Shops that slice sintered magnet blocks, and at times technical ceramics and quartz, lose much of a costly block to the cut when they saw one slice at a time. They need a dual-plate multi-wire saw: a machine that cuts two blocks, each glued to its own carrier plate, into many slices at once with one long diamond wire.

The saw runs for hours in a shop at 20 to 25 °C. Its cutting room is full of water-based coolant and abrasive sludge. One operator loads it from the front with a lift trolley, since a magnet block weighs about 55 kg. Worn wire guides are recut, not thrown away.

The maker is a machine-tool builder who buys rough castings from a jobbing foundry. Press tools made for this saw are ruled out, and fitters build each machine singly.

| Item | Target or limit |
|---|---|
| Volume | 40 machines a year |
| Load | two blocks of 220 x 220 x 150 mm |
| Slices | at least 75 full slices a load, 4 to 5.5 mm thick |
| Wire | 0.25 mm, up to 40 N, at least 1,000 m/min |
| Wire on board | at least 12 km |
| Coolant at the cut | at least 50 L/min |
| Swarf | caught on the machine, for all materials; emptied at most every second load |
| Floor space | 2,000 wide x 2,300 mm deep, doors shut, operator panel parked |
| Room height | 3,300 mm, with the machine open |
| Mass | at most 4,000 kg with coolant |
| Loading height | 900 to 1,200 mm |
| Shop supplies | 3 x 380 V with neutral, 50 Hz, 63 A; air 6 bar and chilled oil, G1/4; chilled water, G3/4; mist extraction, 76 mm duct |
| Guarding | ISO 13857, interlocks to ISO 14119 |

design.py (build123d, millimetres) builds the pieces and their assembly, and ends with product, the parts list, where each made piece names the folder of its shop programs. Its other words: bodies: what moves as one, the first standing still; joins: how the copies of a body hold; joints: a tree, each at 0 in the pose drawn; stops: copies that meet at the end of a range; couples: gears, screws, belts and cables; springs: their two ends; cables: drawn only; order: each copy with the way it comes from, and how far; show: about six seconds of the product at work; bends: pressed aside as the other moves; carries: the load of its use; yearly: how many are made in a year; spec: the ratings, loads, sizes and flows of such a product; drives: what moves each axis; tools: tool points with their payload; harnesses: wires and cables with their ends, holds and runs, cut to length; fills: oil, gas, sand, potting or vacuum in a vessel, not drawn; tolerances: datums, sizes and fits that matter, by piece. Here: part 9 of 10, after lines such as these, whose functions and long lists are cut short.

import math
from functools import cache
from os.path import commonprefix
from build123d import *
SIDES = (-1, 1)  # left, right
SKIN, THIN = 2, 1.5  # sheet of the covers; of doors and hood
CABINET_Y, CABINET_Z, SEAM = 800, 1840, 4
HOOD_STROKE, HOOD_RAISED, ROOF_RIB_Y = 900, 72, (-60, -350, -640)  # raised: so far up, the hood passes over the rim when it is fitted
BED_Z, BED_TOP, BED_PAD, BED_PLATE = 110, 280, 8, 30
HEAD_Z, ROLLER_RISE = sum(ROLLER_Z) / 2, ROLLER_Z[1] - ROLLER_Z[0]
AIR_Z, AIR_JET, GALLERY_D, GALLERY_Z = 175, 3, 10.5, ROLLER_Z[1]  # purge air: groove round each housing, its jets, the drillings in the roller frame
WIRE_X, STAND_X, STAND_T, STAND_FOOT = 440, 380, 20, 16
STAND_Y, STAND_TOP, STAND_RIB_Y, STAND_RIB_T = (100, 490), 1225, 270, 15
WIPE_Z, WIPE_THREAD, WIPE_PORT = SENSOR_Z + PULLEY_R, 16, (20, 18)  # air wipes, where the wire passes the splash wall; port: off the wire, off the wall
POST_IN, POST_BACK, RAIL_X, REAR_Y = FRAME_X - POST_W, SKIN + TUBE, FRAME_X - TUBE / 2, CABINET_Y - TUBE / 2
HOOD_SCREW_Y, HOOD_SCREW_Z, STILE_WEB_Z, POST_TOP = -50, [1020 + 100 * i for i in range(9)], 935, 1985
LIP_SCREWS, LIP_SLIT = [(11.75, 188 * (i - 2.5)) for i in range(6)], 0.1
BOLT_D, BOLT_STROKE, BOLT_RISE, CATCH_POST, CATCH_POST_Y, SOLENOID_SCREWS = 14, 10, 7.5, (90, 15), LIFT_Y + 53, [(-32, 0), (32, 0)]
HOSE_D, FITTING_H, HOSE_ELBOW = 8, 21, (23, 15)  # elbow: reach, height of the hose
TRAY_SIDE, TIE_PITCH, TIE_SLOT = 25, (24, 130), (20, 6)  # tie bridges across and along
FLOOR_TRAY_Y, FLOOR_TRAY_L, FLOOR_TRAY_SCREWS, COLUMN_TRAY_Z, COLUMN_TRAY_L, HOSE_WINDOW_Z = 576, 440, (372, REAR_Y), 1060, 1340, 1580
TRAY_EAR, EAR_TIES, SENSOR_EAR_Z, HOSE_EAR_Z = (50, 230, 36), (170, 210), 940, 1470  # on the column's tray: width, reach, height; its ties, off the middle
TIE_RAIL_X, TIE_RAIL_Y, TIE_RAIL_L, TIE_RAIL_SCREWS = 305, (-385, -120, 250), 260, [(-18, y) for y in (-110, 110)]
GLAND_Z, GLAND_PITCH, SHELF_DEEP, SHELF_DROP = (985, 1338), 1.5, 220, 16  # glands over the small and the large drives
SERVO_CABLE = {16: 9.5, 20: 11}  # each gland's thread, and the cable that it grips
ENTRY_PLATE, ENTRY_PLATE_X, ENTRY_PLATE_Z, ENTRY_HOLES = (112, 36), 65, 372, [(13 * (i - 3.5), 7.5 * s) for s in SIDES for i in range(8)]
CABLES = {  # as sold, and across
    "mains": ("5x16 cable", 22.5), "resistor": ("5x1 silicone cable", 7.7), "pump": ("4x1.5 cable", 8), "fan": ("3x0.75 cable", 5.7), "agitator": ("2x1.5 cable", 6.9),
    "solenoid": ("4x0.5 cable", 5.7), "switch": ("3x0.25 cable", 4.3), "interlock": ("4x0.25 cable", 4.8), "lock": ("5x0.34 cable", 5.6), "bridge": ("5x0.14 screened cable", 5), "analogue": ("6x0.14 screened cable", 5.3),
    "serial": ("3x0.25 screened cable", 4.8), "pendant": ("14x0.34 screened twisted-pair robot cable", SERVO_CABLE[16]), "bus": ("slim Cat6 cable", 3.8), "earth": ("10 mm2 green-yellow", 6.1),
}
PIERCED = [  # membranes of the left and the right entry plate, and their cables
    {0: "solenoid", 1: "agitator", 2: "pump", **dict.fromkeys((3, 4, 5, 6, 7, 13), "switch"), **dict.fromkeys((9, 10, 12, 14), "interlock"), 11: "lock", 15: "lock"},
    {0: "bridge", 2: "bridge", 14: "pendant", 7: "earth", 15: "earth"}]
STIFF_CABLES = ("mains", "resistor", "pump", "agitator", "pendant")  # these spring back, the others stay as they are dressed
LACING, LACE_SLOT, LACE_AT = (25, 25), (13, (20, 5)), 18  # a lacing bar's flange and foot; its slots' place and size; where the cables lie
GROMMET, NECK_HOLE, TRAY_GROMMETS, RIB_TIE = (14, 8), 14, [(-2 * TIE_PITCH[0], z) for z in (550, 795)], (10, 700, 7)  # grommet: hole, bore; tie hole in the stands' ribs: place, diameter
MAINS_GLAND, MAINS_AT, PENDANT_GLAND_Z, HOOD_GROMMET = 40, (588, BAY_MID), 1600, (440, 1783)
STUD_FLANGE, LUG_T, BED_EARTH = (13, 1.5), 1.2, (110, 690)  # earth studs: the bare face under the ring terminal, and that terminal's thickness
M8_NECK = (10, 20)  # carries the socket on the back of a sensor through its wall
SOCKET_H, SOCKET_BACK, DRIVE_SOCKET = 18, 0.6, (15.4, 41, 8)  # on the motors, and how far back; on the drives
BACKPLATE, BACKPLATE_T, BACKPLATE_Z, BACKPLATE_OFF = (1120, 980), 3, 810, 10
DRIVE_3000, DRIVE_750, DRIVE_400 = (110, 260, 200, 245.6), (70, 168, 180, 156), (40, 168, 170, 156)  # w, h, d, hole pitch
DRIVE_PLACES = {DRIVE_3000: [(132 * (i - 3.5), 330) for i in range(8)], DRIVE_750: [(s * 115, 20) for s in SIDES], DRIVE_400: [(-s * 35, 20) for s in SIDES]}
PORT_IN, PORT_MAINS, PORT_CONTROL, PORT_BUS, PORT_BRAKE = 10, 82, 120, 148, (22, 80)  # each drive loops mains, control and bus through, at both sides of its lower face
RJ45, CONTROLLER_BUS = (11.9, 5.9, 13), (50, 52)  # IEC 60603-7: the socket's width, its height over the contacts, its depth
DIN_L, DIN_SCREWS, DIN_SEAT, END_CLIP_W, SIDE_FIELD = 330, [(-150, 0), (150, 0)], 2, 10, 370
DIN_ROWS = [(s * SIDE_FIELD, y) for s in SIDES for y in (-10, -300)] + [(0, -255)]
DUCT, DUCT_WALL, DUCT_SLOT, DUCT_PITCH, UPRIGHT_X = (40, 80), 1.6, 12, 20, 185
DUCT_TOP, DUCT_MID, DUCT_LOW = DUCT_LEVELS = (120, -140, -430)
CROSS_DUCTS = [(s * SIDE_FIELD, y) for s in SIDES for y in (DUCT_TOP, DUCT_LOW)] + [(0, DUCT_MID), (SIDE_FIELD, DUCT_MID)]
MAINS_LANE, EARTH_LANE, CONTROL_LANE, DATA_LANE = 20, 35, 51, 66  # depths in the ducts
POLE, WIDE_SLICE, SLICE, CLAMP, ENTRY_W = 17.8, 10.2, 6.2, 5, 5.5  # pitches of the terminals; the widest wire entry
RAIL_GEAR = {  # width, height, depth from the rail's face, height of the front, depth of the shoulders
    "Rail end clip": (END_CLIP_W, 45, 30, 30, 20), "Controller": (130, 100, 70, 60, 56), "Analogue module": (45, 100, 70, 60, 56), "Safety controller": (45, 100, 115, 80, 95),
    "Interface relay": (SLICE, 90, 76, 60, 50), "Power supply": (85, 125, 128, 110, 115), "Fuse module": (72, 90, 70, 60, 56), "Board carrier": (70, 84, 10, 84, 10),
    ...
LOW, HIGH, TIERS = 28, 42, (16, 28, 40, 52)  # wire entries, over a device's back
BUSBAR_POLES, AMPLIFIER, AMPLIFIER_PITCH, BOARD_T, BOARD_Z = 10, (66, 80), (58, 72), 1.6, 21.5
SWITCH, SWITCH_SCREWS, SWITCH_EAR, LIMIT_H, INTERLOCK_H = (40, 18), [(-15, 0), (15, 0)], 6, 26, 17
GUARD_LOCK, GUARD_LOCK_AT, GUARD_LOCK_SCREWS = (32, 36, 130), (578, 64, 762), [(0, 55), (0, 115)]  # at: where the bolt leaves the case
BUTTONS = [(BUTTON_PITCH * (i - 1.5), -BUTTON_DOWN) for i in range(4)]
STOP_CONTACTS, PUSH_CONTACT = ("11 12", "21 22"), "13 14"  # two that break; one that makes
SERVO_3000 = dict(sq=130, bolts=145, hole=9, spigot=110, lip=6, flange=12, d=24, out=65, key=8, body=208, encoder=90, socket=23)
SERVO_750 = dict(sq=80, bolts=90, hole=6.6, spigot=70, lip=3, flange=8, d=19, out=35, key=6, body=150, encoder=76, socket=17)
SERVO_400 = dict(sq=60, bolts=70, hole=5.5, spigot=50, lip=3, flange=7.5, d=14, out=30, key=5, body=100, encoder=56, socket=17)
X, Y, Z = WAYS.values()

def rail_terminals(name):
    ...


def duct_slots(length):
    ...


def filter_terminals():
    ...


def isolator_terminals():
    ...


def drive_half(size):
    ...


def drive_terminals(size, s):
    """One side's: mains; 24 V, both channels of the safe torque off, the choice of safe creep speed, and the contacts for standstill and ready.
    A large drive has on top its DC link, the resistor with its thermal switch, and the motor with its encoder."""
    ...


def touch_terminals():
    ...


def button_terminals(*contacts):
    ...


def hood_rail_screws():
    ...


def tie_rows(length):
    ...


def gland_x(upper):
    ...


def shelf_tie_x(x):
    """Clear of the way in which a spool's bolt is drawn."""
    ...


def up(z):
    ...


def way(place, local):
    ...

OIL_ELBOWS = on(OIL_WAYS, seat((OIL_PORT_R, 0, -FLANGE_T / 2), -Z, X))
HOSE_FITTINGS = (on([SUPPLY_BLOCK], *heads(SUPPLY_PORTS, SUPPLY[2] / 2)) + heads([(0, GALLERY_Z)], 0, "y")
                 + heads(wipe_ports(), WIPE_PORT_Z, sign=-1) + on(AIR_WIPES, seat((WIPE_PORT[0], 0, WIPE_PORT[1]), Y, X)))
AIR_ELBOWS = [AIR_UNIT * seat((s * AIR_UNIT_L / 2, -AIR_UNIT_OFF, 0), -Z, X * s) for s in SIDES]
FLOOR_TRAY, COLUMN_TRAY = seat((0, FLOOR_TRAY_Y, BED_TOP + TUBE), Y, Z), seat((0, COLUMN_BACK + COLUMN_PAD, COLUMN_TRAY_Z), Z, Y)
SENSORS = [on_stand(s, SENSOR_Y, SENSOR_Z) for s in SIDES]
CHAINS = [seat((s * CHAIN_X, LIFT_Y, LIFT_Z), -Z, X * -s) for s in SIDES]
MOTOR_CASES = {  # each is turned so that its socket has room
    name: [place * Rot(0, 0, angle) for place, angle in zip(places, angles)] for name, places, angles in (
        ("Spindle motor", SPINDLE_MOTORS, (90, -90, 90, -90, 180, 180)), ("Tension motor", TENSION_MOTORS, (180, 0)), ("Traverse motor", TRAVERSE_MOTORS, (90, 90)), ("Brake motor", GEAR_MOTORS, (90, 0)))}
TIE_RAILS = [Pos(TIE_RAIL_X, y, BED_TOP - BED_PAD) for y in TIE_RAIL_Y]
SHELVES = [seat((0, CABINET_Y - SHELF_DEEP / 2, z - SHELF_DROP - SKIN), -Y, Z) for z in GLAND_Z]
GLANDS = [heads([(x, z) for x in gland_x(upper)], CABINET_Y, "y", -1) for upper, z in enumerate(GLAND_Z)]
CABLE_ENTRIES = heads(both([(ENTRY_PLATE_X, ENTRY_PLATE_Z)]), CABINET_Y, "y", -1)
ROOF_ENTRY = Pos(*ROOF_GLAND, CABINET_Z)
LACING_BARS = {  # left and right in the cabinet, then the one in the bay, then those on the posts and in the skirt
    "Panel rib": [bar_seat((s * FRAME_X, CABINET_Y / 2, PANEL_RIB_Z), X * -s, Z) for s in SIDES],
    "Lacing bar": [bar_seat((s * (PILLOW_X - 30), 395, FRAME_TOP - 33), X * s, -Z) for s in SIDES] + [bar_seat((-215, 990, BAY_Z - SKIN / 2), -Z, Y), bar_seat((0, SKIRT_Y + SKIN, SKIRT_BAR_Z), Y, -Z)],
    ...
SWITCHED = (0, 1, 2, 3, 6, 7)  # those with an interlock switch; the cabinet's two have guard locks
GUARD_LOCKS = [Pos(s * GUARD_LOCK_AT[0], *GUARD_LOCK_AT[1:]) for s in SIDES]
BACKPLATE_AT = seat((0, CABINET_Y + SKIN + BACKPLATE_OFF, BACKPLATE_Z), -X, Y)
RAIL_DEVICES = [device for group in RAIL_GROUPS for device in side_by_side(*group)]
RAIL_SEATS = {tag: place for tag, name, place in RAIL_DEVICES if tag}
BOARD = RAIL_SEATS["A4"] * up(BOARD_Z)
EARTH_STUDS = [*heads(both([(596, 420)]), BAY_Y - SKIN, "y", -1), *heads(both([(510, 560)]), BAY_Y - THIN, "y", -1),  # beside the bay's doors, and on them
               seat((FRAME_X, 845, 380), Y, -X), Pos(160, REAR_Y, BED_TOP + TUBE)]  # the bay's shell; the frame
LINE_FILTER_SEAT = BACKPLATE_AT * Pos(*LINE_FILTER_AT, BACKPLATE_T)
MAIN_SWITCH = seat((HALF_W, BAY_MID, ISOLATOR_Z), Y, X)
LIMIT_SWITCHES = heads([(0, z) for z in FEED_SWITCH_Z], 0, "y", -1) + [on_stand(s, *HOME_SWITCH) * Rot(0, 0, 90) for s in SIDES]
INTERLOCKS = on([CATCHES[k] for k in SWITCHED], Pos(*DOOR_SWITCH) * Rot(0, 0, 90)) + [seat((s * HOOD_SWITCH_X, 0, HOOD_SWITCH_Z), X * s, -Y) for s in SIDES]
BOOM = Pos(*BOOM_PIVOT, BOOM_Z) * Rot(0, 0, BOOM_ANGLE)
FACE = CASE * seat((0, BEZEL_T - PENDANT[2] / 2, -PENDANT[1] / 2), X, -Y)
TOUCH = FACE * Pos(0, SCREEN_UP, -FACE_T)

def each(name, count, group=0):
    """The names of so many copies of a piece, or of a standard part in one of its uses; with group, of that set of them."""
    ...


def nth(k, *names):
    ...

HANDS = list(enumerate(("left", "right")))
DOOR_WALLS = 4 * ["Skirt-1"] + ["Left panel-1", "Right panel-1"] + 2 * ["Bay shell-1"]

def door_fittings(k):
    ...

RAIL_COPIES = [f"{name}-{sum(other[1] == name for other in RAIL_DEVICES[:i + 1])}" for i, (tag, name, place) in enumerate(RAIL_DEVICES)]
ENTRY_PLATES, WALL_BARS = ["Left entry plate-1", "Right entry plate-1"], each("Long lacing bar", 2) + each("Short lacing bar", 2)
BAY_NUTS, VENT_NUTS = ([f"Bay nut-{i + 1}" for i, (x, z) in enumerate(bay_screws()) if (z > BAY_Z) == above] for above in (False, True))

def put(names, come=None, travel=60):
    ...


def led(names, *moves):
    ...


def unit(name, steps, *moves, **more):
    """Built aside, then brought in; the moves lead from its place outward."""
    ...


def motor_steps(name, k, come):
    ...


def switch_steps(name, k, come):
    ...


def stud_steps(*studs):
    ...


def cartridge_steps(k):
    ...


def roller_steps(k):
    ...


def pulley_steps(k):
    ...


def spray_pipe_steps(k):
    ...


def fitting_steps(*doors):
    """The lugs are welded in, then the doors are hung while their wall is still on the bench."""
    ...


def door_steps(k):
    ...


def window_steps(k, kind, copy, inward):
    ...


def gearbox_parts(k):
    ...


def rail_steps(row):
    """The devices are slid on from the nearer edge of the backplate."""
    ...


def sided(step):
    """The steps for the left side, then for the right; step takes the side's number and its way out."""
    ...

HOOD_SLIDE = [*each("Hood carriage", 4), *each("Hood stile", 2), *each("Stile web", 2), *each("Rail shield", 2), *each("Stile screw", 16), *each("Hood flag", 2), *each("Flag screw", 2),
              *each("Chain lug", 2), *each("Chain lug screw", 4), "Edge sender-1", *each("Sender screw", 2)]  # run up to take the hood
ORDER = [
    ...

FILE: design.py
    *unit("tray", [put("Tray pan-1"), *sided(lambda k, out: [put(nth(k, "Tray side"), out)]), put(["Tray collar-1", "Hatch collar-1"], Z), put(["Drain pipe-1", "Tray rib-1"], -Z), put("Splash wall-1", Y), put("Rim ledge-1", Z), put("Rim band-1", -Y), put("Riser sleeve-1", Z, 20)], Y * -4, Z * 480),
    put(each("Wall screw", 4) + each("Grommet", 2, 1) + each("Grommet", 13)[11:], -Y, 20), put("Cap O-ring-5", Z, 20), put("Hatch cover-1", Z, 20), put(each("Hatch screw", 4), Z, 20),
    put([*each("Air wipe", 2), "Edge receiver-1"], -Y), put("Large gland nut-9", Y, 45), *sided(lambda k, out: [led(nth(k + 6, "Small gland nut"), Y * 15, Z * 200, Y * 80, out * 300), put(nth(k + 6, "Hose fitting"), -out, 20)]),
    *unit("bellows", [put("Ram bellows-1"), put("Bellows clip-1", -Z), put("Bellows clip-2", Z)], Z * 180), put("Table-1", Z), put(each("Table screw", 6), Z, 80),

    *unit("riser hose", [put("Riser hose-1"), put("Riser boot-1", Z, 450), put("Riser clip-1", Z)], Z * 100, Y * -8, X * -300),
    *unit("roller frame", [put("Roller frame-1"), *sided(lambda k, out: [put(each("Gallery plug", 2, k), out, 20)]), put(each("Gallery plug", 4, 1), Z, 20),
                           put(each("Hose fitting", 2, 2), -Z, 20), put(["Hose fitting-4", "Head seal-1"], Y, 20)], Y * -300),
    put(each("Roller frame screw", 8), Y, 80), put(each("Column dowel", 2, 1), Y, 70), put(nth(0, "Left slot seal", "Right slot seal"), -Y, 20), put(each("Lip strip", 4), -Y, 20), put(each("Lip screw", 4 * len(LIP_SCREWS)), -Y, 20),
    *unit("spray pipes", [put("Spray header-1"), put("Riser-1", -Z), put("Pipe plug-4", -X), put("Pipe plug-5", X), *[step for k in range(3) for step in spray_pipe_steps(k)]], Z * 60, Y * -8, X * -800),
    put(each("Header screw", 3), -Y, 45), *[step for k in range(4) for step in cartridge_steps(k)], *[step for k in range(4) for step in roller_steps(k)],
    put(each("Drawbolt", 4), -Y, 420), put(each("Cap O-ring", 4), -Y), put(each("Tail cap", 4), -Y), put(each("Tail screw", 16), -Y),
    put(each("Guide bar", 2), -Y), put(each("Entry clamp", 2), -Y, 300), *sided(lambda k, out: [put(nth(k, "Entry clamp screw"), out), *pulley_steps(k + 6)]),
    *sided(lambda k, out: unit(f"work {k + 1}", [put(nth(k, "Work plate")), put(nth(k, "Sacrificial strip"), Z), put(nth(k, "Work block"), Z)], Y * -450)),
    put(each("Wedge", 2), -Y, 250), put(each("Wedge screw", 4), Z, 40), put(each("Plate latch", 2), -Y), put(each("Latch screw", 2), -Y),
    *sided(lambda k, out: unit(f"spool {k + 1}", [put(nth(k, "Spool")), {**put(nth(k, "Wire pack")), "in_place": "wound"}], Z * 40, out * 380)),
    put(each("Spool cap", 2), Z, 30), put(each("Spool bolt", 2), Z, 270), {**put("Wire web-1"), "in_place": "wound"},

    put(each("Pillow riser", 2), Z),
    *unit("lift drive", [put("Lift shaft-1"), put("Lift key-2", Z, 10), put(gearbox_parts(1), X, 550), *motor_steps("Brake motor", 1, Y),
                         put("Lift key-4", Z, 10), put("Ratchet wheel-1", -X, 320), put("Set screw M6x10-3", Y, 20),
                         *sided(lambda k, out: [put(nth(k, "Pillow block", "Pillow block inner ring"), out, 90), put(nth(2 * k, "Lift key") + nth(k, "Bearing set screw"), Z, 10), put(nth(k, "Lift sprocket"), out),
                                                put(nth(k, "Sprocket set screw"), way(CHAINS[k], Y), 20)])], Z * 180),
    put(each("Pillow block screw", 4), Z), put(each("Gearbox screw", 4, 1), Z, 160), {**put(each("Lift chain", 2)), "in_place": "opened"},
    put(nth(0, "Catch solenoid case", "Catch solenoid bolt"), Y), put(each("Catch solenoid screw", 2), Y, 90),
    put(each("Hood rail", 2), -Y), put(each("Hood rail screw", 2 * len(hood_rail_screws())), -Y, 30), put(["Hood carriage-1", "Hood carriage-3"], Z, 1110), put(["Hood carriage-2", "Hood carriage-4"], Z, 990),
    put(each("Rail stop", 4, 1) + each("Chain lug", 2), -Y, 100), put(each("Rail stop screw", 4, 1), -Y, 100),
    *sided(lambda k, out: [*switch_steps("Interlock switch", k + len(SWITCHED), -Y),
                           *unit(f"stile {k + 1}", [put(nth(k, "Hood stile")), put(nth(k, "Stile web"), -Y), put(nth(k, "Rail shield", "Hood flag"), Y), put(nth(k, "Flag screw"), Y)], Y * -60)]),
    put(each("Stile screw", 16) + each("Chain lug screw", 4), -Y, 30), put(nth(0, "Left chain guard", "Right chain guard"), Y, 130), put(each("Chain guard screw", 6), Y, 20),
    put("Edge sender-1", -Y), put(each("Sender screw", 2), -Y, 30),
    *sided(lambda k, out: [put(nth(k, "Drip pan"), out, 200)]),
    *unit("hood", [put("Hood shell-1"), put("Hood stiffener-1", -Z), put("Band spacer-1", Z), put("Hood band-1", Z), put("Hood roof-1", Z), put(each("Hood rib", 3), -Z),
                   put("Name plate-1", -Y), put(each("Name plate screw", 2), Y, 20),
                   *sided(lambda k, out: window_steps(k + 1, "Side", k, -out)), *window_steps(0, "Front", 0, Y), put("Safety edge-1", -Z)], Z * HOOD_RAISED, Y * -1000,
          aside=dict.fromkeys(HOOD_SLIDE, Z * HOOD_RAISED)),
    *sided(lambda k, out: [put(each("Hood screw, thread lock patch", len(HOOD_SCREW_Z), k), out, 20)]),
    put(each("Guide strip", 2), -Y), put(each("Strip foot screw", 8), -Y, 20), put(each("Hood wiper", 2), -Y, 100), *sided(lambda k, out: [put(each("Wiper screw", 4, k), out, 20)]),

    put("Roof-1", Y, 800), put(["Small gland-6", "Grommet-11"], Z, 20), led("Small gland nut-6", Z * -80, Y * 500),
    *unit("bay wall", [put("Bay wall-1"), put(each("Backplate rail", 2) + each("Resistor rail", 2), Y), put(["Lower shelf-1", "Upper shelf-1", *WALL_BARS, *ENTRY_PLATES], -Y),
                       put(each("Small gland", 4) + each("Large gland", 8), -Y, 20), put(each("Small gland nut", 4) + each("Large gland nut", 8), Y, 20),
                       put("Cabinet fan-1", Y), put(each("Fan screw", 4, 4), -Y, 20)], Y * 250),
    put(each("Wall screw", 12)[4:], Y, 20),
    *unit("backplate", [put("Backplate-1"), put(each("Large servo drive", 8) + each("Medium servo drive", 2) + each("Small servo drive", 2), Y), put(each("Large drive screw", 16) + each("Small drive screw", 8), Y, 20),
                        *[step for row in reversed(range(len(DIN_ROWS))) for step in rail_steps(row)], put("Comb busbar-1", -Z, 12), put("Line filter-1", Y), put(each("Switchgear screw", 14)[10:], Y, 20),
                        put("Amplifier board-1", Y), put(each("Board screw", 4), Y, 20), put(each("Cross duct", 6), Y, 210), put(each("Upright duct", 2), Y, 210), put(each("Duct screw", 16), Y, 90)], Y * 260),
    put(each("Braking resistor", 6), Y), put(each("Resistor screw", 12), Y, 20),
    put(each("Backplate screw", 6), Y, 20), put(each("Cross duct cover", 6), Y, 130), put(each("Upright duct cover", 2), Y, 130),
    *unit("electrical bay", [put("Bay shell-1"), put(BAY_NUTS, Y, 10), put("Bay deck-1", -Z, 160), put("Short lacing bar-3", -X), put("Fan lacing bar-1", X), *stud_steps(0, 1, 4),
                             put(door_fittings(6) + door_fittings(7), -Y, 30), *unit("bay ceiling", [put("Bay ceiling-1"), put("Lacing bar-3", -Z)], Z * 60),
                             put(each("Grommet", 10)[4:] + ["Grommet-14"], Z, 20), put("Mains gland-1", -Z, 20), led("Mains gland nut-1", Z * 20, X * -60, Y * -200), *door_steps(6), *door_steps(7),
                             put(nth(0, "Main switch body", "Main switch shaft"), -X), put("Main switch plate-1", X), put(each("Main switch screw", 4), X, 20), put("Main switch knob-1", X), put("Knob set screw-1", Y),
                             *sided(lambda k, out: [put(each(("Fan", "Inlet filter")[k], 2), -out), put(each("Fan screw", 8, k), out, 20)])], Y * 260),
    *unit("vent box", [put("Vent shell-1"), put(VENT_NUTS, Y, 10)], Z * 60), put("Vent lid-1", Z), put(each("Vent lid screw", 4), Y, 20), *sided(lambda k, out: [put(each("Bay screw", 6, k), -Y, 55)]),
    *sided(lambda k, out: [put(nth(k, "Guard lock case", "Guard lock bolt"), out), put(each("Guard lock screw", 2, k), Y, 55),
                           *unit(f"panel {k + 1}", [put(DOOR_WALLS[k + 4]), put(nth(k, "Panel rib"), -out), *fitting_steps(k + 4), *[put("Small gland-5", X, 20), put("Small gland nut-5", -X, 20)] * k], out * 60,
                                 aside={f"Guard lock bolt-{k + 1}": Z * BOLT_STROKE}),
                           put(each("Panel screw", 14, k), out, 20)]),
    *unit("top cover", [put("Top cover-1"), put("Top cover back-1", Y), put("Mist duct-1", Y, 460)], Y * 8, Z * 200), put(each("Roof screw", 6), Z, 20),

    *unit("boom bracket", [put("Boom bracket-1"), put("Boom bush-1", Z), put("Boom bush-2", -Z)], X * 60), put(each("Boom bracket screw", 4), X, 40),
    *unit("boom", [put("Boom-1"), put("Boom pivot-1", -Z), put("Boom cap-1", way(BOOM, Y)), put("Elbow-1", way(BOOM, -Y)), put("Elbow cap-1", Z), put("Drop tube-1", -Z), put("Pendant swivel-1", -Z),
                   put(nth(0, "Boom stop pin", "Swivel stop pin"), -Z, 20)], Z * 170),
    put("Boom lock nut-1", -Z, 40), *unit("pendant case", [put("Pendant case-1"), put("Pendant floor-1", -Z)], Z * -60),
    put("Friction washer-1", -Z, 40), put("Pendant lock nut-1", -Z, 40), put("Pendant handle-1", X), put(each("Pendant handle screw, thread lock patch", 2), -X, 20),
    *unit("pendant face", [put("Pendant face-1"), put(each("Screen stud", 4), Y, 20), put(["Touch panel-1", "Touch screen-1"], Y), put(each("Screen nut", 4), Y, 20),
                           put(["Emergency stop body-1", "Emergency stop head-1"], -Y), *[put(nth(k, "Push button body", "Push button cap"), -Y) for k in range(3)], put(each("Button nut", 4), Y)], Y * -60),
    put("Pendant bezel-1", -Y), put("Pendant back-1", Y), put(each("Pendant screw", 4), Y, 100),
]


# ======== Hoses

def hose_end(name, k):
    """The mouth of a push-in fitting."""
    place = {"Hose fitting": HOSE_FITTINGS, "Oil elbow": OIL_ELBOWS, "Air elbow": AIR_ELBOWS}[name][k]
    mouth, out = (up(FITTING_H), Z) if name == "Hose fitting" else (Pos(HOSE_ELBOW[0], 0, HOSE_ELBOW[1]), X)
    return {"on": f"{name}-{k + 1}", "by": "fitting", "at": (place * mouth).position, "out": way(place, out)}


def tray_tie(name, row, lane, d):
    """A cable tie round a bundle of that diameter and a bridge of a tray; lanes count from the middle toward +x."""
    place, length = {"Floor tray": (FLOOR_TRAY, FLOOR_TRAY_L), "Column tray": (COLUMN_TRAY, COLUMN_TRAY_L)}[name]
    return {"tie": f"{name}-1", "at": (place * Pos(tie_rows(length)[row], 0, SKIN + d / 2)).position + X * lane * TIE_PITCH[0], "along": way(place, X)}


def ear_tie(x, z, d):
    return {"tie": "Column tray-1", "at": (COLUMN_TRAY * Pos(z - COLUMN_TRAY_Z, x, TRAY_EAR[2] + d / 2)).position, "along": X}


def hoses(name, ends, holds, runs, *pairs):
    return {"name": name, "after": "Tail cap-1", "ends": ends, "holds": holds, "runs": runs, "cables": [{"kind": "PU hose 8x5.5", "d": HOSE_D, "from": a, "to": b} for a, b in pairs]}


def single_hose(name, start, end, *way_between):
    return hoses(name, {"a": start, "b": end}, {}, [["a", *way_between, "b"]], ("a", "b"))


def tray_ties(lane, d, *rows):
    return {"floor": tray_tie("Floor tray", 1, lane, d), **{f"column {row}": tray_tie("Column tray", row, lane, d) for row in rows}}


HOSES = [  # the oil passes the four jackets in turn: lower right, upper right, upper left, lower left
    hoses("Oil supply and return", {"in": hose_end("Hose fitting", 0), "out": hose_end("Hose fitting", 1), "right": hose_end("Oil elbow", 3), "left": hose_end("Oil elbow", 0)},
          tray_ties(2, 2 * HOSE_D, 0, 3, 6) | {f"{hand} ear": ear_tie(SIDES[k] * EAR_TIES[1], HOSE_EAR_Z, HOSE_D) for k, hand in HANDS},
          [["in", 605, [440, 745, 455], [200, 745, 380], [60, 660, 342], "floor"], ["out", 695, [450, 750, 480], [200, 758, 392], [56, 670, 340], "floor"],
           ["floor", 330, [48, 400, 350], "column 0", 405, "column 3", 405, "column 6"],
           ["column 6", 320, [70, 395, 1400], "right ear", 430, [295, 345, 1478], [308, 150, 1478], "right"],
           ["column 6", 385, [0, 405, 1390], "left ear", 430, [-295, 345, 1478], [-308, 150, 1478], "left"]], ("in", "right"), ("left", "out")),
    single_hose("Right oil link", hose_end("Oil elbow", 2), hose_end("Oil elbow", 7), 245, [409, 115, HEAD_Z]),
    single_hose("Upper oil link", hose_end("Oil elbow", 6), hose_end("Oil elbow", 5), 880, [230, 175, HEAD_Z], [-230, 175, HEAD_Z]),
    single_hose("Left oil link", hose_end("Oil elbow", 4), hose_end("Oil elbow", 1), 245, [-409, 115, HEAD_Z]),
    single_hose("Air supply", hose_end("Hose fitting", 2), hose_end("Air elbow", 1), 390),
    hoses("Purge air", {"unit": hose_end("Air elbow", 0), "head": hose_end("Hose fitting", 3)}, tray_ties(1, HOSE_D, 0, 3, 7),
          [["unit", 810, [440, 750, 680], [200, 772, 420], [30, 680, 335], "floor", 350, [24, 400, 345], "column 0", 405, "column 3", 540, "column 7",
            570, [24, 362, 1520], [24, 348, HOSE_WINDOW_Z], [0, 150, GALLERY_Z - 13], "head"]], ("unit", "head")),
    *[single_hose(f"Air to the {hand} wipe", hose_end("Hose fitting", k + 4), hose_end("Hose fitting", k + 6), 300, [s * 345, -160, 1185], [s * 335, -60, WIPE_Z]) for (k, hand), s in zip(HANDS, SIDES)],
]


# ======== Motor cables

PHASES = [("U", "black"), ("V", "brown"), ("W", "grey")]


def column_ties(lane, *rows):
    return [lambda d, row=row: tray_tie("Column tray", row, lane, d) for row in rows]


def rail_ties(lane, *rails):
    return [lambda d, k=k, y=y: {"tie": f"Tie rail-{k + 1}", "at": (TIE_RAILS[k] * Pos(-SKIN - d / 2, y, lane * TIE_PITCH[0])).position, "along": Y} for k in rails for y in tie_rows(TIE_RAIL_L + 20)]


def cable(name, kind, d, cores, start, end, *way_between):
    """One cable over its holds; the points between them lead it."""
    holds, run, lengths = {}, ["a"], iter(CUT_LENGTHS[name])
    run.append(next(lengths))
    for item in way_between:
        if isinstance(item, list):
            run.append(item)
        else:
            holds[f"hold {len(holds) + 1}"] = item(d) if callable(item) else item
            run += [f"hold {len(holds)}", next(lengths)]
    cores = [[net if net == "PE" else f"{name} {net}", str(pin), str(pin), *more] for pin, (net, *more) in enumerate(cores, 1)]
    return {"name": f"{name.capitalize()} cable", "after": "Backplate screw-1", "ends": {"a": start, "b": end}, "holds": holds, "runs": [[*run, "b"]], "cables": [{"kind": kind, "d": d, "from": "a", "to": "b", "cores": cores}]}


def servo_cable(axis, motor, k, slot, *way_between):
    """From a motor over its shelf and through its gland to the drive in that slot."""
    m, size, drive_name, mm2, amps = {"Traverse motor": (SERVO_400, DRIVE_400, "Small", 0.75, 2.8), "Brake motor": (SERVO_750, DRIVE_750, "Medium", 0.75, 4.8)}.get(motor, (SERVO_3000, DRIVE_3000, "Large", 1.5, 9))
    upper, case, (x, y) = size == DRIVE_3000, MOTOR_CASES[motor][k], DRIVE_PLACES[size][slot]
    gland = gland_x(upper).index(-x)
    cores = [*[(*phase, amps) for phase in PHASES], ("PE", "green-yellow", 0), ("data+", "white 0.25 mm2", 0.15), ("data-", "blue 0.25 mm2", 0.15)] + [("brake+", "red", 0.5), ("brake-", "orange", 0.5)] * (m == SERVO_750)
    plug = {"on": f"{motor} case-{k + 1}", "by": f"M{m['socket']} 8", "at": (case * Pos(0, m["sq"] / 2 + SOCKET_H, -SOCKET_BACK * m["body"])).position, "out": way(case, Y), "keyed": "label"}
    terminal = {"on": f"{drive_name} servo drive-{slot + 1}", "by": "pluggable 5.08 8", "at": (BACKPLATE_AT * Pos(x, y + size[3] / 2 - 7, BACKPLATE_T + SOCKET_BACK * size[2])).position, "out": Z, "row": Y,
                "keyed": "label", "fitted_in_place": True}  # a screw plug, wired once the cable is through its gland
    if upper:  # at 400 V the cores go to screw terminals 9 apart, with earth and a blank between phases and encoder
        pins = {str(pin): (BACKPLATE_AT * Pos(x, y, BACKPLATE_T) * Pos(drive_terminals(size, 1)[mark][0])).position for pin, mark in enumerate("U V W E E+ E-".split(), 1)}
        terminal = {"on": terminal["on"], "by": "ferrule", "at": terminal["at"], "out": Z, "pins": pins}
    return cable(axis, f"{len(cores)}x{mm2} screened hybrid servo cable", SERVO_CABLE[20 if upper else 16], cores, plug, terminal, *way_between,
                 lambda d: {"tie": f"{('Lower', 'Upper')[upper]} shelf-1", "at": (SHELVES[upper] * Pos(SHELF_DEEP / 2 - 20, shelf_tie_x(-x), SKIN + d / 2)).position, "along": Y},
                 {"by": f"{('Small', 'Large')[upper]} gland-{gland + 1}", "at": (GLANDS[upper][gland] * up(8)).position, "along": Y})


CUT_LENGTHS = {  # from hold to hold
    **{f"{name} roller": [first, 205, 195] for name, first in (("lower left", 520), ("lower right", 520), ("upper left", 600), ("upper right", 600))},
    **{f"{hand} spool": [420, 270, 270, 270, 315, 200, 195] for k, hand in HANDS},
    **{f"{hand} tension arm": [325, 270, 130, 300, 200, 195] for k, hand in HANDS},
    "left traverse": [410, 355, 200, 160],
    "right traverse": [430, 355, 200, 160],
    "feed": [360, 130, 250, 130, 495, 270, 130, 320, 200, 175],
    "hood": [245, 365, 130, 270, 360, 200, 175],
}

MOTOR_CABLES = [
    *[servo_cable(f"lower {hand} roller", "Spindle motor", k, (6, 1)[k], [s * 575, 360, 1385], [s * 500, 450, 1370], [s * 340, 520, 1340]) for (k, hand), s in zip(HANDS, SIDES)],
    *[servo_cable(f"upper {hand} roller", "Spindle motor", k + 2, (7, 0)[k], [s * 575, 330, 1640], [s * 500, 470, 1420]) for (k, hand), s in zip(HANDS, SIDES)],
    *[servo_cable(f"{hand} spool", "Spindle motor", k + 4, (5, 2)[k], [s * 130, 560, 343], [s * 120, 420, 355], *column_ties(5 * s, 0, 2, 4, 6), [s * 135, 440, 1340]) for (k, hand), s in zip(HANDS, SIDES)],
    *[servo_cable(f"{hand} tension arm", "Tension motor", k, (4, 3)[k], [s * 165, 390, 730], *column_ties(4 * s, 3, 5, 6), [s * 90, 440, 1340]) for (k, hand), s in zip(HANDS, SIDES)],
    *[servo_cable(f"{hand} traverse", "Traverse motor", k, k, [s * 150, 440, 1270], [s * 40 - 12, 385, 1220], *column_ties(k - 1, 5), [s * 22 - 6, 420, 990]) for (k, hand), s in zip(HANDS, SIDES)],
    servo_cable("feed", "Brake motor", 0, 0, [220, -335, 325], *rail_ties(1, 1, 2), [270, 420, 296], [170, 470, 305], [85, 420, 370], *column_ties(3, 0, 2, 3), [80, 430, 965]),
    servo_cable("hood", "Brake motor", 1, 1, [-170, 320, 1950], {"by": "Small gland-6", "at": (ROOF_ENTRY * up(8)).position, "along": Z}, *column_ties(-2, 8, 7, 5), [-65, 420, 990]),
]


# ======== Wiring of the backplate
#
# Mains 3 x 380 V 50 Hz, 45 A: main switch Q1, breaker F1, filter Z1, contactors K1 and K2 in series, and the comb busbar. From there F4 and F5 feed four large drives
# each, F2 the four small ones, and F3 with K3 the pump. Ahead of the contactors F7 feeds the 24 V supply G1, and F6 the fans.
# The eight large drives share their DC link: the spool that pays off feeds the one that takes up, and the six resistors take only the reversals.
# The safety controller A1 first lets all axes brake together (stop category 1). Then it takes their torque off for the skirt's doors, and also drops K1 and K2 for the stop button
# and the bay's doors. It drops them at once when a drive's ready contact opens, as it does for a hot resistor. It holds the wire to creep speed unless the hood is shut
# and the cabinet is locked. It frees the guard locks only when all drives report standstill, or 3 minutes after a loss of torque; without power they stay locked.
# The hood moves while a button is held; its safety edge stops it and sends it back up.
# The controller A2 leads the drives T1 to T12 over their bus, and switches pump (K3), agitator (K4) and fall catch (K5).

DRIVE_TAGS = [("Large", DRIVE_3000, slot) for slot in range(8)] + [("Medium", DRIVE_750, 0), ("Small", DRIVE_400, 1), ("Small", DRIVE_400, 0), ("Medium", DRIVE_750, 1)]  # from left to right
DRIVE_SIDES = {f"T{i + 1}{hand}": (f"{name} servo drive-{slot + 1}", BACKPLATE_AT * Pos(*DRIVE_PLACES[size][slot], BACKPLATE_T), size, s) for i, (name, size, slot) in enumerate(DRIVE_TAGS) for s, hand in zip(SIDES, "LR")}
DEVICES = {  # each tag's copy, seat and terminals
    **{tag: (copy, place, rail_terminals(name)) for copy, (tag, name, place) in zip(RAIL_COPIES, RAIL_DEVICES) if tag},
    **{tag: (copy, place, drive_terminals(size, s)) for tag, (copy, place, size, s) in DRIVE_SIDES.items()},
    "Q1": ("Main switch body-1", MAIN_SWITCH, isolator_terminals()), "Z1": ("Line filter-1", LINE_FILTER_SEAT, filter_terminals()),
    "A5": ("Touch panel-1", TOUCH, touch_terminals()), "S0": ("Emergency stop body-1", FACE * Pos(*BUTTONS[0]), button_terminals(*STOP_CONTACTS)),
    **{f"S{k}": (f"Push button body-{k}", FACE * Pos(*BUTTONS[k]), button_terminals(PUSH_CONTACT)) for k in (1, 2, 3)},
}
PANEL_WIRED, BAY_WIRED = "Backplate screw-1", each("Bay screw", 12)[-1]


def terminals(which):
    """A device's tag and some of its marks."""
    tag, *marks = which.split()
    copy, place, entries = DEVICES[tag]
    pins = {mark: (place * Pos(entries[mark][0])).position for mark in marks}
    return {"on": copy, "by": "ferrule", "at": sum(pins.values(), Vector()) / len(pins), "out": way(place, entries[marks[0]][1]), "pins": pins}

def bus_plug(tag):
    if tag == "A2":
        return {"on": "Controller-1", "by": "RJ45", "at": (RAIL_SEATS[tag] * Pos(CONTROLLER_BUS[0], RAIL_GEAR["Controller"][1] / 2, CONTROLLER_BUS[1])).position, "out": Z, "row": X}
    copy, place, size, s = DRIVE_SIDES[tag]
    return {"on": copy, "by": "RJ45", "at": (place * Pos(s * (size[0] / 2 - PORT_IN), -drive_half(size), PORT_BUS)).position, "out": -Z, "row": X, "keyed": "label"}


def board_end(ref, x, s):
    return {"board": "Amplifier board-1", "ref": ref, "at": (BOARD * Pos(x, s * AMPLIFIER[1] / 2, BOARD_T + 3)).position, "out": Z * s}


def on_panel(x, y, depth):
    return list((BACKPLATE_AT * Pos(x, y, BACKPLATE_T + depth)).position)


def ahead(end, reach):
    return list(end["at"] + end["out"] * reach)


def wire_colour(net):
    """To IEC 60204-1."""
    return "green-yellow" if net.endswith("PE") else "light blue" if net.endswith("N") else "black" if net.endswith(("L1", "L2", "L3", "DC+", "DC-")) else "dark blue"


def wires(nets, start, end, mm2, amps):
    """One for each net, from the marks of one device to those of another."""
    (a, *first), (b, *second) = start.split(), end.split()
    return [(net, (a, m), (b, n), f"{mm2} mm2 {wire_colour(net)}", amps * (net != "PE")) for net, m, n in zip(nets.split(), first, second, strict=True)]


def link(group, reach, *between):
    """Wires that go straight from one device to another, bent by hand."""
    a, b = (" ".join([group[0][k][0]] + [wire[k][1] for wire in group]) for k in (1, 2))
    ends = {"a": terminals(a), "b": terminals(b)}
    return {"name": f"Link {a} to {b}", "after": PANEL_WIRED, "ends": ends, "wires": [[net, f"a.{start[1]}", f"b.{end[1]}", *more] for net, start, end, *more in group],
            "runs": [{"via": ["a", 0, ahead(ends["a"], reach), *between, ahead(ends["b"], reach), "b"], "dressed": True, **({"cover": "ties"} if between and len(group) > 1 else {})}]}


def bus_cable(a="a", b="b"):
    return [{"kind": CABLES["bus"][0], "d": CABLES["bus"][1], "from": a, "to": b}]


def bus_link(start, end):
    ends = {"a": bus_plug(start), "b": bus_plug(end)}
    return {"name": f"Bus {start} to {end}", "after": PANEL_WIRED, "ends": ends, "cables": bus_cable(), "runs": [{"via": ["a", 0, ahead(ends["a"], 48), ahead(ends["b"], 48), "b"], "dressed": True}]}


def nearest_slot(end):
    """The middle of the duct that an end faces, and the slot nearest to it."""
    x, y = -end["at"].X, end["at"].Z - BACKPLATE_Z
    duct = min((duct for duct in CROSS_DUCTS if abs(duct[0] - x) < DIN_L / 2 and (duct[1] - y) * end["out"].Z > 0), key=lambda duct: abs(duct[1] - y))
    return duct, min((duct[0] + slot for slot in duct_slots(DIN_L)), key=lambda slot: abs(slot - x))


def into_duct(end, lane):
    """From an end through its slot to the duct's middle line. Data cables bend widely, and go straight where the cover lets them."""
    (_, y), slot = nearest_slot(end)
    gap, plug = abs(y + BACKPLATE_Z - end["at"].Z) - DUCT[0] / 2, end.get("by") == "RJ45"
    if lane == DATA_LANE and end["at"].Y < on_panel(0, 0, DUCT[1])[1]:
        return [ahead(end, 32 if plug else 20), on_panel(slot, y, lane)]
    return [ahead(end, 46 if plug else 0.4 * gap), on_panel(slot, y - end["out"].Z * (DUCT[0] / 2 + (18 if plug else 7)), lane), on_panel(slot, y, lane)]


def duct_stations(end):
    """The slots and corners on the way from the left upright's middle to an end's slot."""
    (x, y), slot = nearest_slot(end)
    across = [(u, DUCT_MID) for u in [-UPRIGHT_X, *duct_slots(DIN_L), UPRIGHT_X] if u <= max(slot, -UPRIGHT_X)]
    outward = [(math.copysign(u, x), y) for u in [UPRIGHT_X] + [SIDE_FIELD + v for v in duct_slots(DIN_L)] if u <= abs(slot)]
    return list(dict.fromkeys(across + outward))


def duct_between(a, b):
    middle = ((a[0] + b[0]) / 2, a[1])
    return f"Upright duct-{1 + (a[0] > 0)}" if a[0] == b[0] else f"Cross duct-{1 + CROSS_DUCTS.index(min(CROSS_DUCTS, key=lambda duct: math.dist(duct, middle)))}"


def in_ducts(name, lane, ends, **conductors):
    """A harness that branches from its first end along the ducts to all the others."""
    holds, runs = {}, []
    first, *others = ends

    def stations_to(other):
        back, onward = duct_stations(ends[first]), duct_stations(ends[other])
        shared = len(commonprefix([back, onward]))
        return back[shared - 1:][::-1] + onward[shared:]

    def branch(start, ways):
        shared = commonprefix(list(ways.values()))
        bends = [b for a, b, c in zip(shared, shared[1:], shared[2:]) if a[0] != c[0] and a[1] != c[1]]
        laid = {"dressed": True} if bends or math.dist(shared[0], shared[-1]) < 5 * DUCT[0] else {"in": duct_between(shared[0], shared[-1])}
        corners = [on_panel(*bend, lane) for bend in bends]
        if len(ways) == 1:
            last, = ways
            return runs.append({"via": [*start, *corners, *into_duct(ends[last], lane)[::-1][len(shared) == 1:], last], **laid})
        fork, onward = f"fork {len(holds) + 1}", {}
        holds[fork] = {"at": on_panel(*shared[-1], lane), "along": Z if abs(shared[-1][0]) == UPRIGHT_X else X}
        runs.append({"via": [*(start if len(shared) > 1 else start[:-1]), *corners, fork], **laid})
        for end, stations in ways.items():
            onward.setdefault((stations[len(shared):] or [end])[0], {})[end] = stations[len(shared) - 1:]
        for group in onward.values():
            branch([fork, 0], group)

    branch([first, 0, *into_duct(ends[first], lane)], {other: stations_to(other) for other in others})
    return {"name": name, "after": PANEL_WIRED, "ends": ends, "holds": holds, "runs": runs, **conductors}


def duct_wiring(name, lane, *groups):
    """The wires of one device that pass the same slot leave it together."""
    listed, bunches = [wire for group in groups for wire in group], {}
    for tag, mark in dict.fromkeys(terminal for wire in listed for terminal in wire[1:3]):
        bunches.setdefault((tag, nearest_slot(terminals(f"{tag} {mark}"))), []).append(mark)
    bunch = {(tag, mark): " ".join([tag, *marks]) for (tag, slot), marks in bunches.items() for mark in marks}
    return in_ducts(name, lane, {end: terminals(end) for end in bunch.values()}, wires=[[net, f"{bunch[a]}.{a[1]}", f"{bunch[b]}.{b[1]}", *more] for net, a, b, *more in listed])


def pins_of(end, count):
    """A sensor's plug has plus on 1, minus on 3 and the outputs on 4 and 2."""
    return list("1342"[:count] if end.get("by") == "M8 4" else end.get("pins", map(str, range(1, count + 1))))


def multicore(kind, nets, colours, amps, start, end):
    """Its cores go to the pins of both ends in turn."""
    cores = zip(nets.split(), *[pins_of(side, len(nets.split())) for side in (start, end)], colours.split(), strict=True)
    return {"kind": CABLES[kind][0], "d": CABLES[kind][1], "cores": [[*core, amps * (core[0] != "PE")] for core in cores]}


def duct_cable(name, kind, nets, colours, amps, start, end):
    return in_ducts(name, DATA_LANE, {"a": start, "b": end}, cables=[{**multicore(kind, nets, colours, amps, start, end), "from": "a", "to": "b"}])


def phases(section):
    return f"{section}L1 {section}L2 {section}L3"


def drive_control(start, end):
    return wires("24V/4 0V", f"{start} + -", f"{end} + -", 1.5, 6) + wires("torque_A torque_B full_speed standstill ready", f"{start} SA SB SL SM RD", f"{end} SA SB SL SM RD", 0.5, 0.1)


SENSOR_NETS = ["right_door", "flow", "hood_open", "feed_low", "air", "feed_high", "hood_shut", "right_home", "left_door", "left_home", "skirt", "edge"]  # along X2
SENSOR_HOLES = (15, 7, 14, 6, 13, 5, 12, 4, 11, 3, 10, 9)  # their membranes in the left entry plate
PENDANT_NETS = "24V/7 0V PE 24V/11 data_A data_B data_G test_1 stop_A test_2 stop_B start halt reset"  # along X1
NEIGHBOURS = [(f"T{i}R", f"T{i + 1}L") for i in range(1, 12) if i != 8]
SWITCH_X, SWITCH_TOP, LINK_DEPTH = terminals("Q1 4")["at"].X, terminals("Q1 4")["at"].Z - BACKPLATE_Z, DIN_SEAT + LOW

PANEL_WIRING = [
    {**link(wires(f"1N {phases(1)}", "Q1 n 2 4 6", "F1 N 1 3 5", 16, 42), 52, on_panel(-SWITCH_X, SWITCH_TOP + 52, 45), on_panel(-SWITCH_X, 84.5, 45)), "after": BAY_WIRED},
    *[link([wire], 14) for wire in wires(f"2N {phases(2)}", "F1 n 2 4 6", "Z1 N 1 3 5", 16, 42) + wires(phases(3), "Z1 2 4 6", "K1 1 3 5", 16, 42)
      + wires("3N", "Z1 n", "XN 3", 16, 15) + wires("PE", "Z1 PE", "XE 10", 16, 0) + wires(phases(5), "K2 1 3 5", "F5 2 4 6", 16, 42)],
    *[link([wire], 26, on_panel(-272 + POLE * s, -402, LINK_DEPTH + 15 * s)) for s, wire in zip((-1, 0, 1), wires(phases(4), "K1 2 4 6", "K2 2 4 6", 16, 42))],
    link(wires("3L1", "K1 1a", "F7 1", 10, 2.4), 26, on_panel(-450, -212, 46)), link(wires("3L2", "K1 3a", "F6 1", 10, 0.25), 42, on_panel(-460, -200, 46)),
    duct_wiring("Mains wiring", MAINS_LANE,
                wires(phases(6), "F4 1 3 5", "T1L L1 L2 L3", 6, 20), wires(phases(7), "F5 1 3 5", "T8R L1 L2 L3", 6, 20), wires("PE", "XE 4b", "T1L PE", 6, 0), wires("PE", "XE 5b", "T8R PE", 6, 0),
                wires("10L3", "F2 1", "T9L L", 2.5, 12), wires("3N", "XN 1b", "T9L N", 2.5, 12), wires("PE", "XE 6b", "T9L PE", 2.5, 0),
                wires(phases(8), "F3 1 3 5", "K3 1 3 5", 1.5, 1.1), wires(phases(9), "K3 2 4 6", "X3 1 2 3", 1.5, 1.1), wires("PE", "XE 7b", "X3 4", 1.5, 0),
                wires("11L1", "F7 2", "G1 L", 1.5, 2.4), wires("3N", "XN 2b", "G1 N", 1.5, 2.4), wires("PE", "XE 8b", "G1 PE", 1.5, 0),
                wires("12L2", "F6 2", "X5 1L", 1.5, 0.5), wires("3N", "XN 3b", "X5 1N", 1.5, 0.5), wires("PE", "XE 9b", "X5 1PE", 2.5, 0), wires("PE", "XE 10b", "X1 3", 1.5, 0)),
    *[link(wires(f"{phases(6 + (i > 3))} PE", f"{a} L1 L2 L3 PE", f"{b} L1 L2 L3 PE", 6, 5 * abs(i - 3)), 45) for i, (a, b) in enumerate(NEIGHBOURS[:7]) if i != 3],
    *[link(wires("10L3 3N PE", f"{a} L N PE", f"{b} L N PE", 2.5, 8), 42) for a, b in NEIGHBOURS[7:]],
    *[link(wires("DC+ DC-", f"{a} D+ D-", f"{b} D+ D-", 6, 10), 45) for a, b in NEIGHBOURS[:7]],

    duct_wiring("Control wiring", CONTROL_LANE,
                wires("24V 0V", "G1 + -", "F8 + -", 4, 15), wires("0V>PE", "F8 M16", "X5 2PE", 2.5, 0),
                *[wires(f"24V/{k} 0V", f"F8 {k} M{k}", load, mm2, amps) for k, (load, mm2, amps) in enumerate(
                    (("A2 L+ M", 0.75, 1), ("A3 L+ M", 0.75, 0.2), ("A1 A1 A2", 0.75, 2), ("T8R + -", 1.5, 6), ("X2 + -", 0.75, 1), ("X6 + -", 0.75, 0.1), ("X1 1 2", 0.75, 0.5)), 1)],
                wires("24V/8", "F8 8", "K4 11", 1.5, 3), wires("agitator", "K4 14", "X4 1", 1.5, 3), wires("0V", "F8 M8", "X4 2", 1.5, 3),
                wires("24V/9", "F8 9", "K5 11", 0.75, 0.75), wires("catch", "K5 14", "X4 3", 0.75, 0.75), wires("0V 24V/10", "F8 M9 10", "X4 4 5", 0.75, 0.75), wires("24V/11", "F8 11", "X1 4", 0.5, 0.03),
                *[wires(f"{coil}_on", source, f"{coil} A1", 0.5, amps) + wires("0V", f"{coil} A2", f"F8 {back}", 0.5, amps) for coil, source, back, amps in (
                    ("K1", "A1 Q1", "M13", 0.6), ("K2", "A1 Q2", "M14", 0.6), ("K3", "A2 Q1", "M15", 0.2), ("K4", "A2 Q2", "M10", 0.01), ("K5", "A2 Q3", "M11", 0.01))],
                *[wires(*signal, 0.5, 0.1) for signal in (
                    ("torque_A torque_B full_speed", "A1 Q3 Q4 Q5", "T8R SA SB SL"), ("safe", "A1 Q6", "A2 I11"),
                    ("test_4", "A1 T4", "T12R SM"), ("24V/12", "F8 12", "T12R RD"), ("standstill ready", "T8R SM RD", "A1 I21 I22"), ("right_door_free left_door_free", "A1 Q7 Q8", "X2 2B 10B"),
                    ("skirt_A skirt_B edge_A edge_B", "X2 11A 11B 12A 12B", "A1 I17 I18 I19 I20"),
                    ("test_3", "A1 T3", "K1 21"), ("K1_off", "K1 22", "K2 21"), ("both_off", "K2 22", "A1 I15"),
                    ("test_1 stop_A test_2 stop_B reset", "A1 T1 I1 T2 I2 I16", "X1 8 9 10 11 14"), ("start halt", "A2 I8 I9", "X1 12 13"), ("catch_drawn", "X4 6", "A2 I7"),
                    ("left_bay_A left_bay_B right_bay_A right_bay_B", "X6 1A 1B 2A 2B", "A1 I11 I12 I13 I14"),
                    *[(f"{SENSOR_NETS[n - 1]}_A {SENSOR_NETS[n - 1]}_B", f"X2 {n}A {n}B", f"A1 I{2 * i + 3} I{2 * i + 4}") for i, n in enumerate((1, 3, 7, 9))],
                    *[(SENSOR_NETS[n - 1], f"X2 {n}A", f"A2 I{i}") for i, n in enumerate((2, 4, 5, 6, 8, 10), 1)])]),
    in_ducts("Control of the small drives", CONTROL_LANE, {tag: terminals(f"{tag} + - SA SB SL SM RD") for tag in ("T1L", "T9L")},
             wires=[[net, ".".join(a), ".".join(b), *more] for net, a, b, *more in drive_control("T1L", "T9L")]),
    *[link(drive_control(a, b), 38) for a, b in NEIGHBOURS],

    *[in_ducts(f"Bus {a} to {b}", DATA_LANE, {"a": bus_plug(a), "b": bus_plug(b)}, cables=bus_cable()) for a, b in (("A2", "T8R"), ("T1L", "T9L"))],
    *[bus_link(a, b) for a, b in NEIGHBOURS],
    duct_cable("Touch panel's data", "serial", "data_A data_B data_G", "white brown green", 0.05, terminals("A2 A B G"), terminals("X1 5 6 7")),
    duct_cable("Tension signals", "analogue", "TENSION_R GND TENSION_L GND GND +24V_IN", "green yellow grey pink white brown", 0.05, board_end("J1", 0, 1), terminals("A3 2+ 2- 1+ 1- 0V 24V")),
]


# ======== Cables to the bay's terminals

def lead(copy, place, spot, out):
    return {"on": copy, "by": "lead", "at": (place * Pos(spot)).position, "out": way(place, out)}


def m8_plug(pins, spot, out, **more):
    """It is wired after its cable has been threaded."""
    return {"by": f"M8 {pins}", "at": spot, "out": out, "fitted_in_place": True, **more}


def sensor_plug(copy, place, pins=4):
    return m8_plug(pins, (place * up(-M8_NECK[1])).position, way(place, -Z), on=copy)


def ring(copy, place, out):
    return {"on": copy, "by": "ring M6", "at": place.position, "out": out, "row": way(place, Z)}


def on_stud(k, out):
    return ring(f"Earth stud-{k + 1}", EARTH_STUDS[k] * up(STUD_FLANGE[1]), out)


def laced(bar, k, *rows):
    """Ties on a lacing bar; the rows count from its middle, along the machine's axis."""
    place = LACING_BARS[bar][k]
    along = Vector(*map(abs, way(place, X)))
    return [tied(f"{bar}-{k + 1}", (place * Pos(0, LACE_AT)).position + along * row * TIE_PITCH[1], way(place, Z), along) for row in rows]


def tied(copy, face, off, along):
    return lambda d: {"tie": copy, "at": Vector(face) + off * (d / 2), "along": along}


def floor_ties(lane, *rows):
    return [lambda d, row=row: tray_tie("Floor tray", row, lane, d) for row in rows]


def in_gland(copy, place):
    return lambda d: {"by": copy, "at": (place * up(8)).position, "along": way(place, Z)}


def into_bay(k, hole, end, *length):
    """Through a membrane of the left or right entry plate, and up to the terminals."""
    spot, reach = (CABLE_ENTRIES[k] * Pos(*ENTRY_HOLES[hole], 4)).position, 7 * CABLES[PIERCED[k][hole]][1]
    return [list(spot - Y * reach), lambda d: {"by": ENTRY_PLATES[k], "at": spot, "along": Y}, *length, [spot.X, max(end["at"].Y, spot.Y + reach), spot.Z], ahead(end, 45), end]


def loom(name, after, *cables):
    """Cables that share their ties. Each is its kind, nets, colours and amps, then its way: an end, holds and points, an end.
    A number gives the free length to the next hold; without one, a stiff cable runs straight and any other is dressed along the points."""
    harness, holds, runs = {"name": name, "after": after, "ends": {}, "cables": [], "wires": []}, {}, {}
    for count, (kind, nets, colours, amps, start, *stations, end) in enumerate(cables, 1):
        a, b = f"a{count}", f"b{count}"
        harness["ends"] |= {a: start, b: end}
        if kind in CABLES:
            harness["cables"].append({**multicore(kind, nets, colours, amps, start, end), "from": a, "to": b})
        else:
            harness["wires"].append([nets, f"{a}.{pins_of(start, 1)[0]}", f"{b}.{pins_of(end, 1)[0]}", f"{kind} {colours}", amps])
        last, spot, length, points = a, start["at"], None, []
        for item in [*stations, end]:
            if isinstance(item, int):
                length = item
            elif isinstance(item, list):
                points.append(item)
            else:
                key, reached = b, end["at"]
                if callable(item):
                    reached = item(0)["at"]
                    key, _, sizes = holds.setdefault(str(reached), (f"hold {len(holds) + 1}", item, []))
                    sizes.append(CABLES.get(kind, CABLES["earth"])[1])
                if length is None and kind in STIFF_CABLES:
                    length = round((reached - spot).length)
                shared = {"cover": "ties"} if length and (last, key) in runs else {}
                if length or (last, key) not in runs:
                    runs[last, key] = {"via": [last, length or 0, *points, key], "dressed": length is None, **shared}
                last, spot, length, points = key, reached, None, []
    return {**harness, "runs": list(runs.values()), "holds": {key: hold(sum(sizes) if len(sizes) < 3 else 1.2 * math.hypot(*sizes)) for key, hold, sizes in holds.values()}}


def sensor_cable(net, *stations):
    """To its slice of X2; a guard lock's release takes the free tier of the next slice."""
    n = SENSOR_NETS.index(net) + 1
    hole = SENSOR_HOLES[n - 1]
    if PIERCED[0][hole] == "lock":
        return "lock", f"24V/5 0V {net}_A {net}_B {net}_free", "brown blue black white grey", 0.25, *stations, *into_bay(0, hole, terminals(f"X2 {n}+ {n}- {n}a {n}b {n + 1}b"))
    if PIERCED[0][hole] == "switch":
        return "switch", f"24V/5 0V {net}", "brown blue black", 0.03, *stations, *into_bay(0, hole, terminals(f"X2 {n}+ {n}- {n}a"))
    return "interlock", f"24V/5 0V {net}_A {net}_B", "brown blue black white", 0.03, *stations, *into_bay(0, hole, terminals(f"X2 {n}+ {n}- {n}a {n}b"))


def interlock_lead(k):
    return lead(f"Interlock switch-{k + 1}", INTERLOCKS[k], (-SWITCH[0] / 2, 0, SWITCH_EAR / 2), -X)


def limit_plug(k):
    return sensor_plug(f"Limit switch-{k + 1}", LIMIT_SWITCHES[k])


def down_the_wall(k, top):
    """On the bay's wall, from that row of the long bar to the entry plates."""
    return [*laced("Long lacing bar", k, *[row for row in (5, 3, 1, -1, -4) if row <= top]), 245, [SIDES[k] * 530, CABINET_Y - 14, 390], *laced("Short lacing bar", k, SIDES[k], 0)]


def along_the_panel(k):
    s = SIDES[k]
    return [*laced("Panel rib", k, -1, 0, 1, 2), 220, [s * 565, 745, 1560], [s * 540, 778, 1505], *down_the_wall(k, 3)]


def hood_coupling(k, out, mate):
    """On the lacing bar under the roof, between two ties."""
    return m8_plug(4, laced("Lacing bar", k, -0.5)[0](13)["at"], out, mates=mate)


def hood_switch_lead(k, net):
    x, z = SIDES[k] * HOOD_GROMMET[0], HOOD_GROMMET[1]
    return loom(HOOD_LEADS[k], "Stile screw-1", ("interlock", f"24V/5 0V {net}_A {net}_B", "brown blue black white", 0.03, interlock_lead(k + len(SWITCHED)), 210, [SIDES[k] * 428, -18, z + 20], [x, -4, z], [SIDES[k] * 432, 35, z + 4],
                                              *laced("Lacing bar", k, -2.5, -1.5), hood_coupling(k, -Y, f"{GUARD_LOOMS[k]}.a1")))


def guard_cables(k, hood, door):
    s, door_lead = SIDES[k], lead(f"Guard lock case-{k + 1}", GUARD_LOCKS[k], (SIDES[k] * -10, 6, GUARD_LOCK[2]), Z)
    return [sensor_cable(hood, hood_coupling(k, Y, f"{HOOD_LEADS[k]}.b1"), *laced("Lacing bar", k, 0.5, 2.5),
                         [s * 418, 745, 1802], [s * 470, 750, 1780], [s * 545, CABINET_Y - LACE_AT, 1770], *down_the_wall(k, 5), *laced("Short lacing bar", k, -s)),
            sensor_cable(door, door_lead, ahead(door_lead, 25), [s * 562, POST_BACK + LACE_AT, 970], *laced("Short lacing bar", k + 5, -1, 0), *laced("Short lacing bar", k + 3, -1, 0),
                         [s * 562, POST_BACK + LACE_AT, 1566], [s * 562, 110, 1566], [s * 600, 200, 1566], *along_the_panel(k), *laced("Short lacing bar", k, -s))]


def down_the_column(top):
    return [*column_ties(-1, *range(top, -1, -1)), [-TIE_PITCH[0], 361, 420], [0, 385, 331], *floor_ties(0, 0, 1, 2)]


def from_stand(k):
    s, z = SIDES[k], BED_TOP + STAND_FOOT + RIB_TIE[1]
    return [[s * 332, STAND_RIB_Y, z + 60], tied(f"Stand rib-{k + 1}", (s * 336.5, STAND_RIB_Y, z), X * -s, Z), [s * 330, STAND_RIB_Y, z - 50], [s * 280, 391, SENSOR_EAR_Z],
            *[lambda d, x=x: ear_tie(s * x, SENSOR_EAR_Z, d) for x in reversed(EAR_TIES)], [s * 30 - 24, 392, SENSOR_EAR_Z], [-TIE_PITCH[0], 361, z - 80], *down_the_column(3)]


def stand_cables(k, hand):
    bridge, home = sensor_plug(f"Tension sensor-{k + 1}", SENSORS[k], 5), limit_plug(k + 2)
    return [("bridge", "+5V S-_{0} S+_{0} GND GND".format("LR"[k]), "red white green black grey", 0.015, bridge, ahead(bridge, 70), *from_stand(k), *into_bay(1, 2 - 2 * k, board_end(f"J{k + 2}", SIDES[k] * 14, -1))),
            sensor_cable(f"{hand}_home", home, ahead(home, 60), *from_stand(k))]
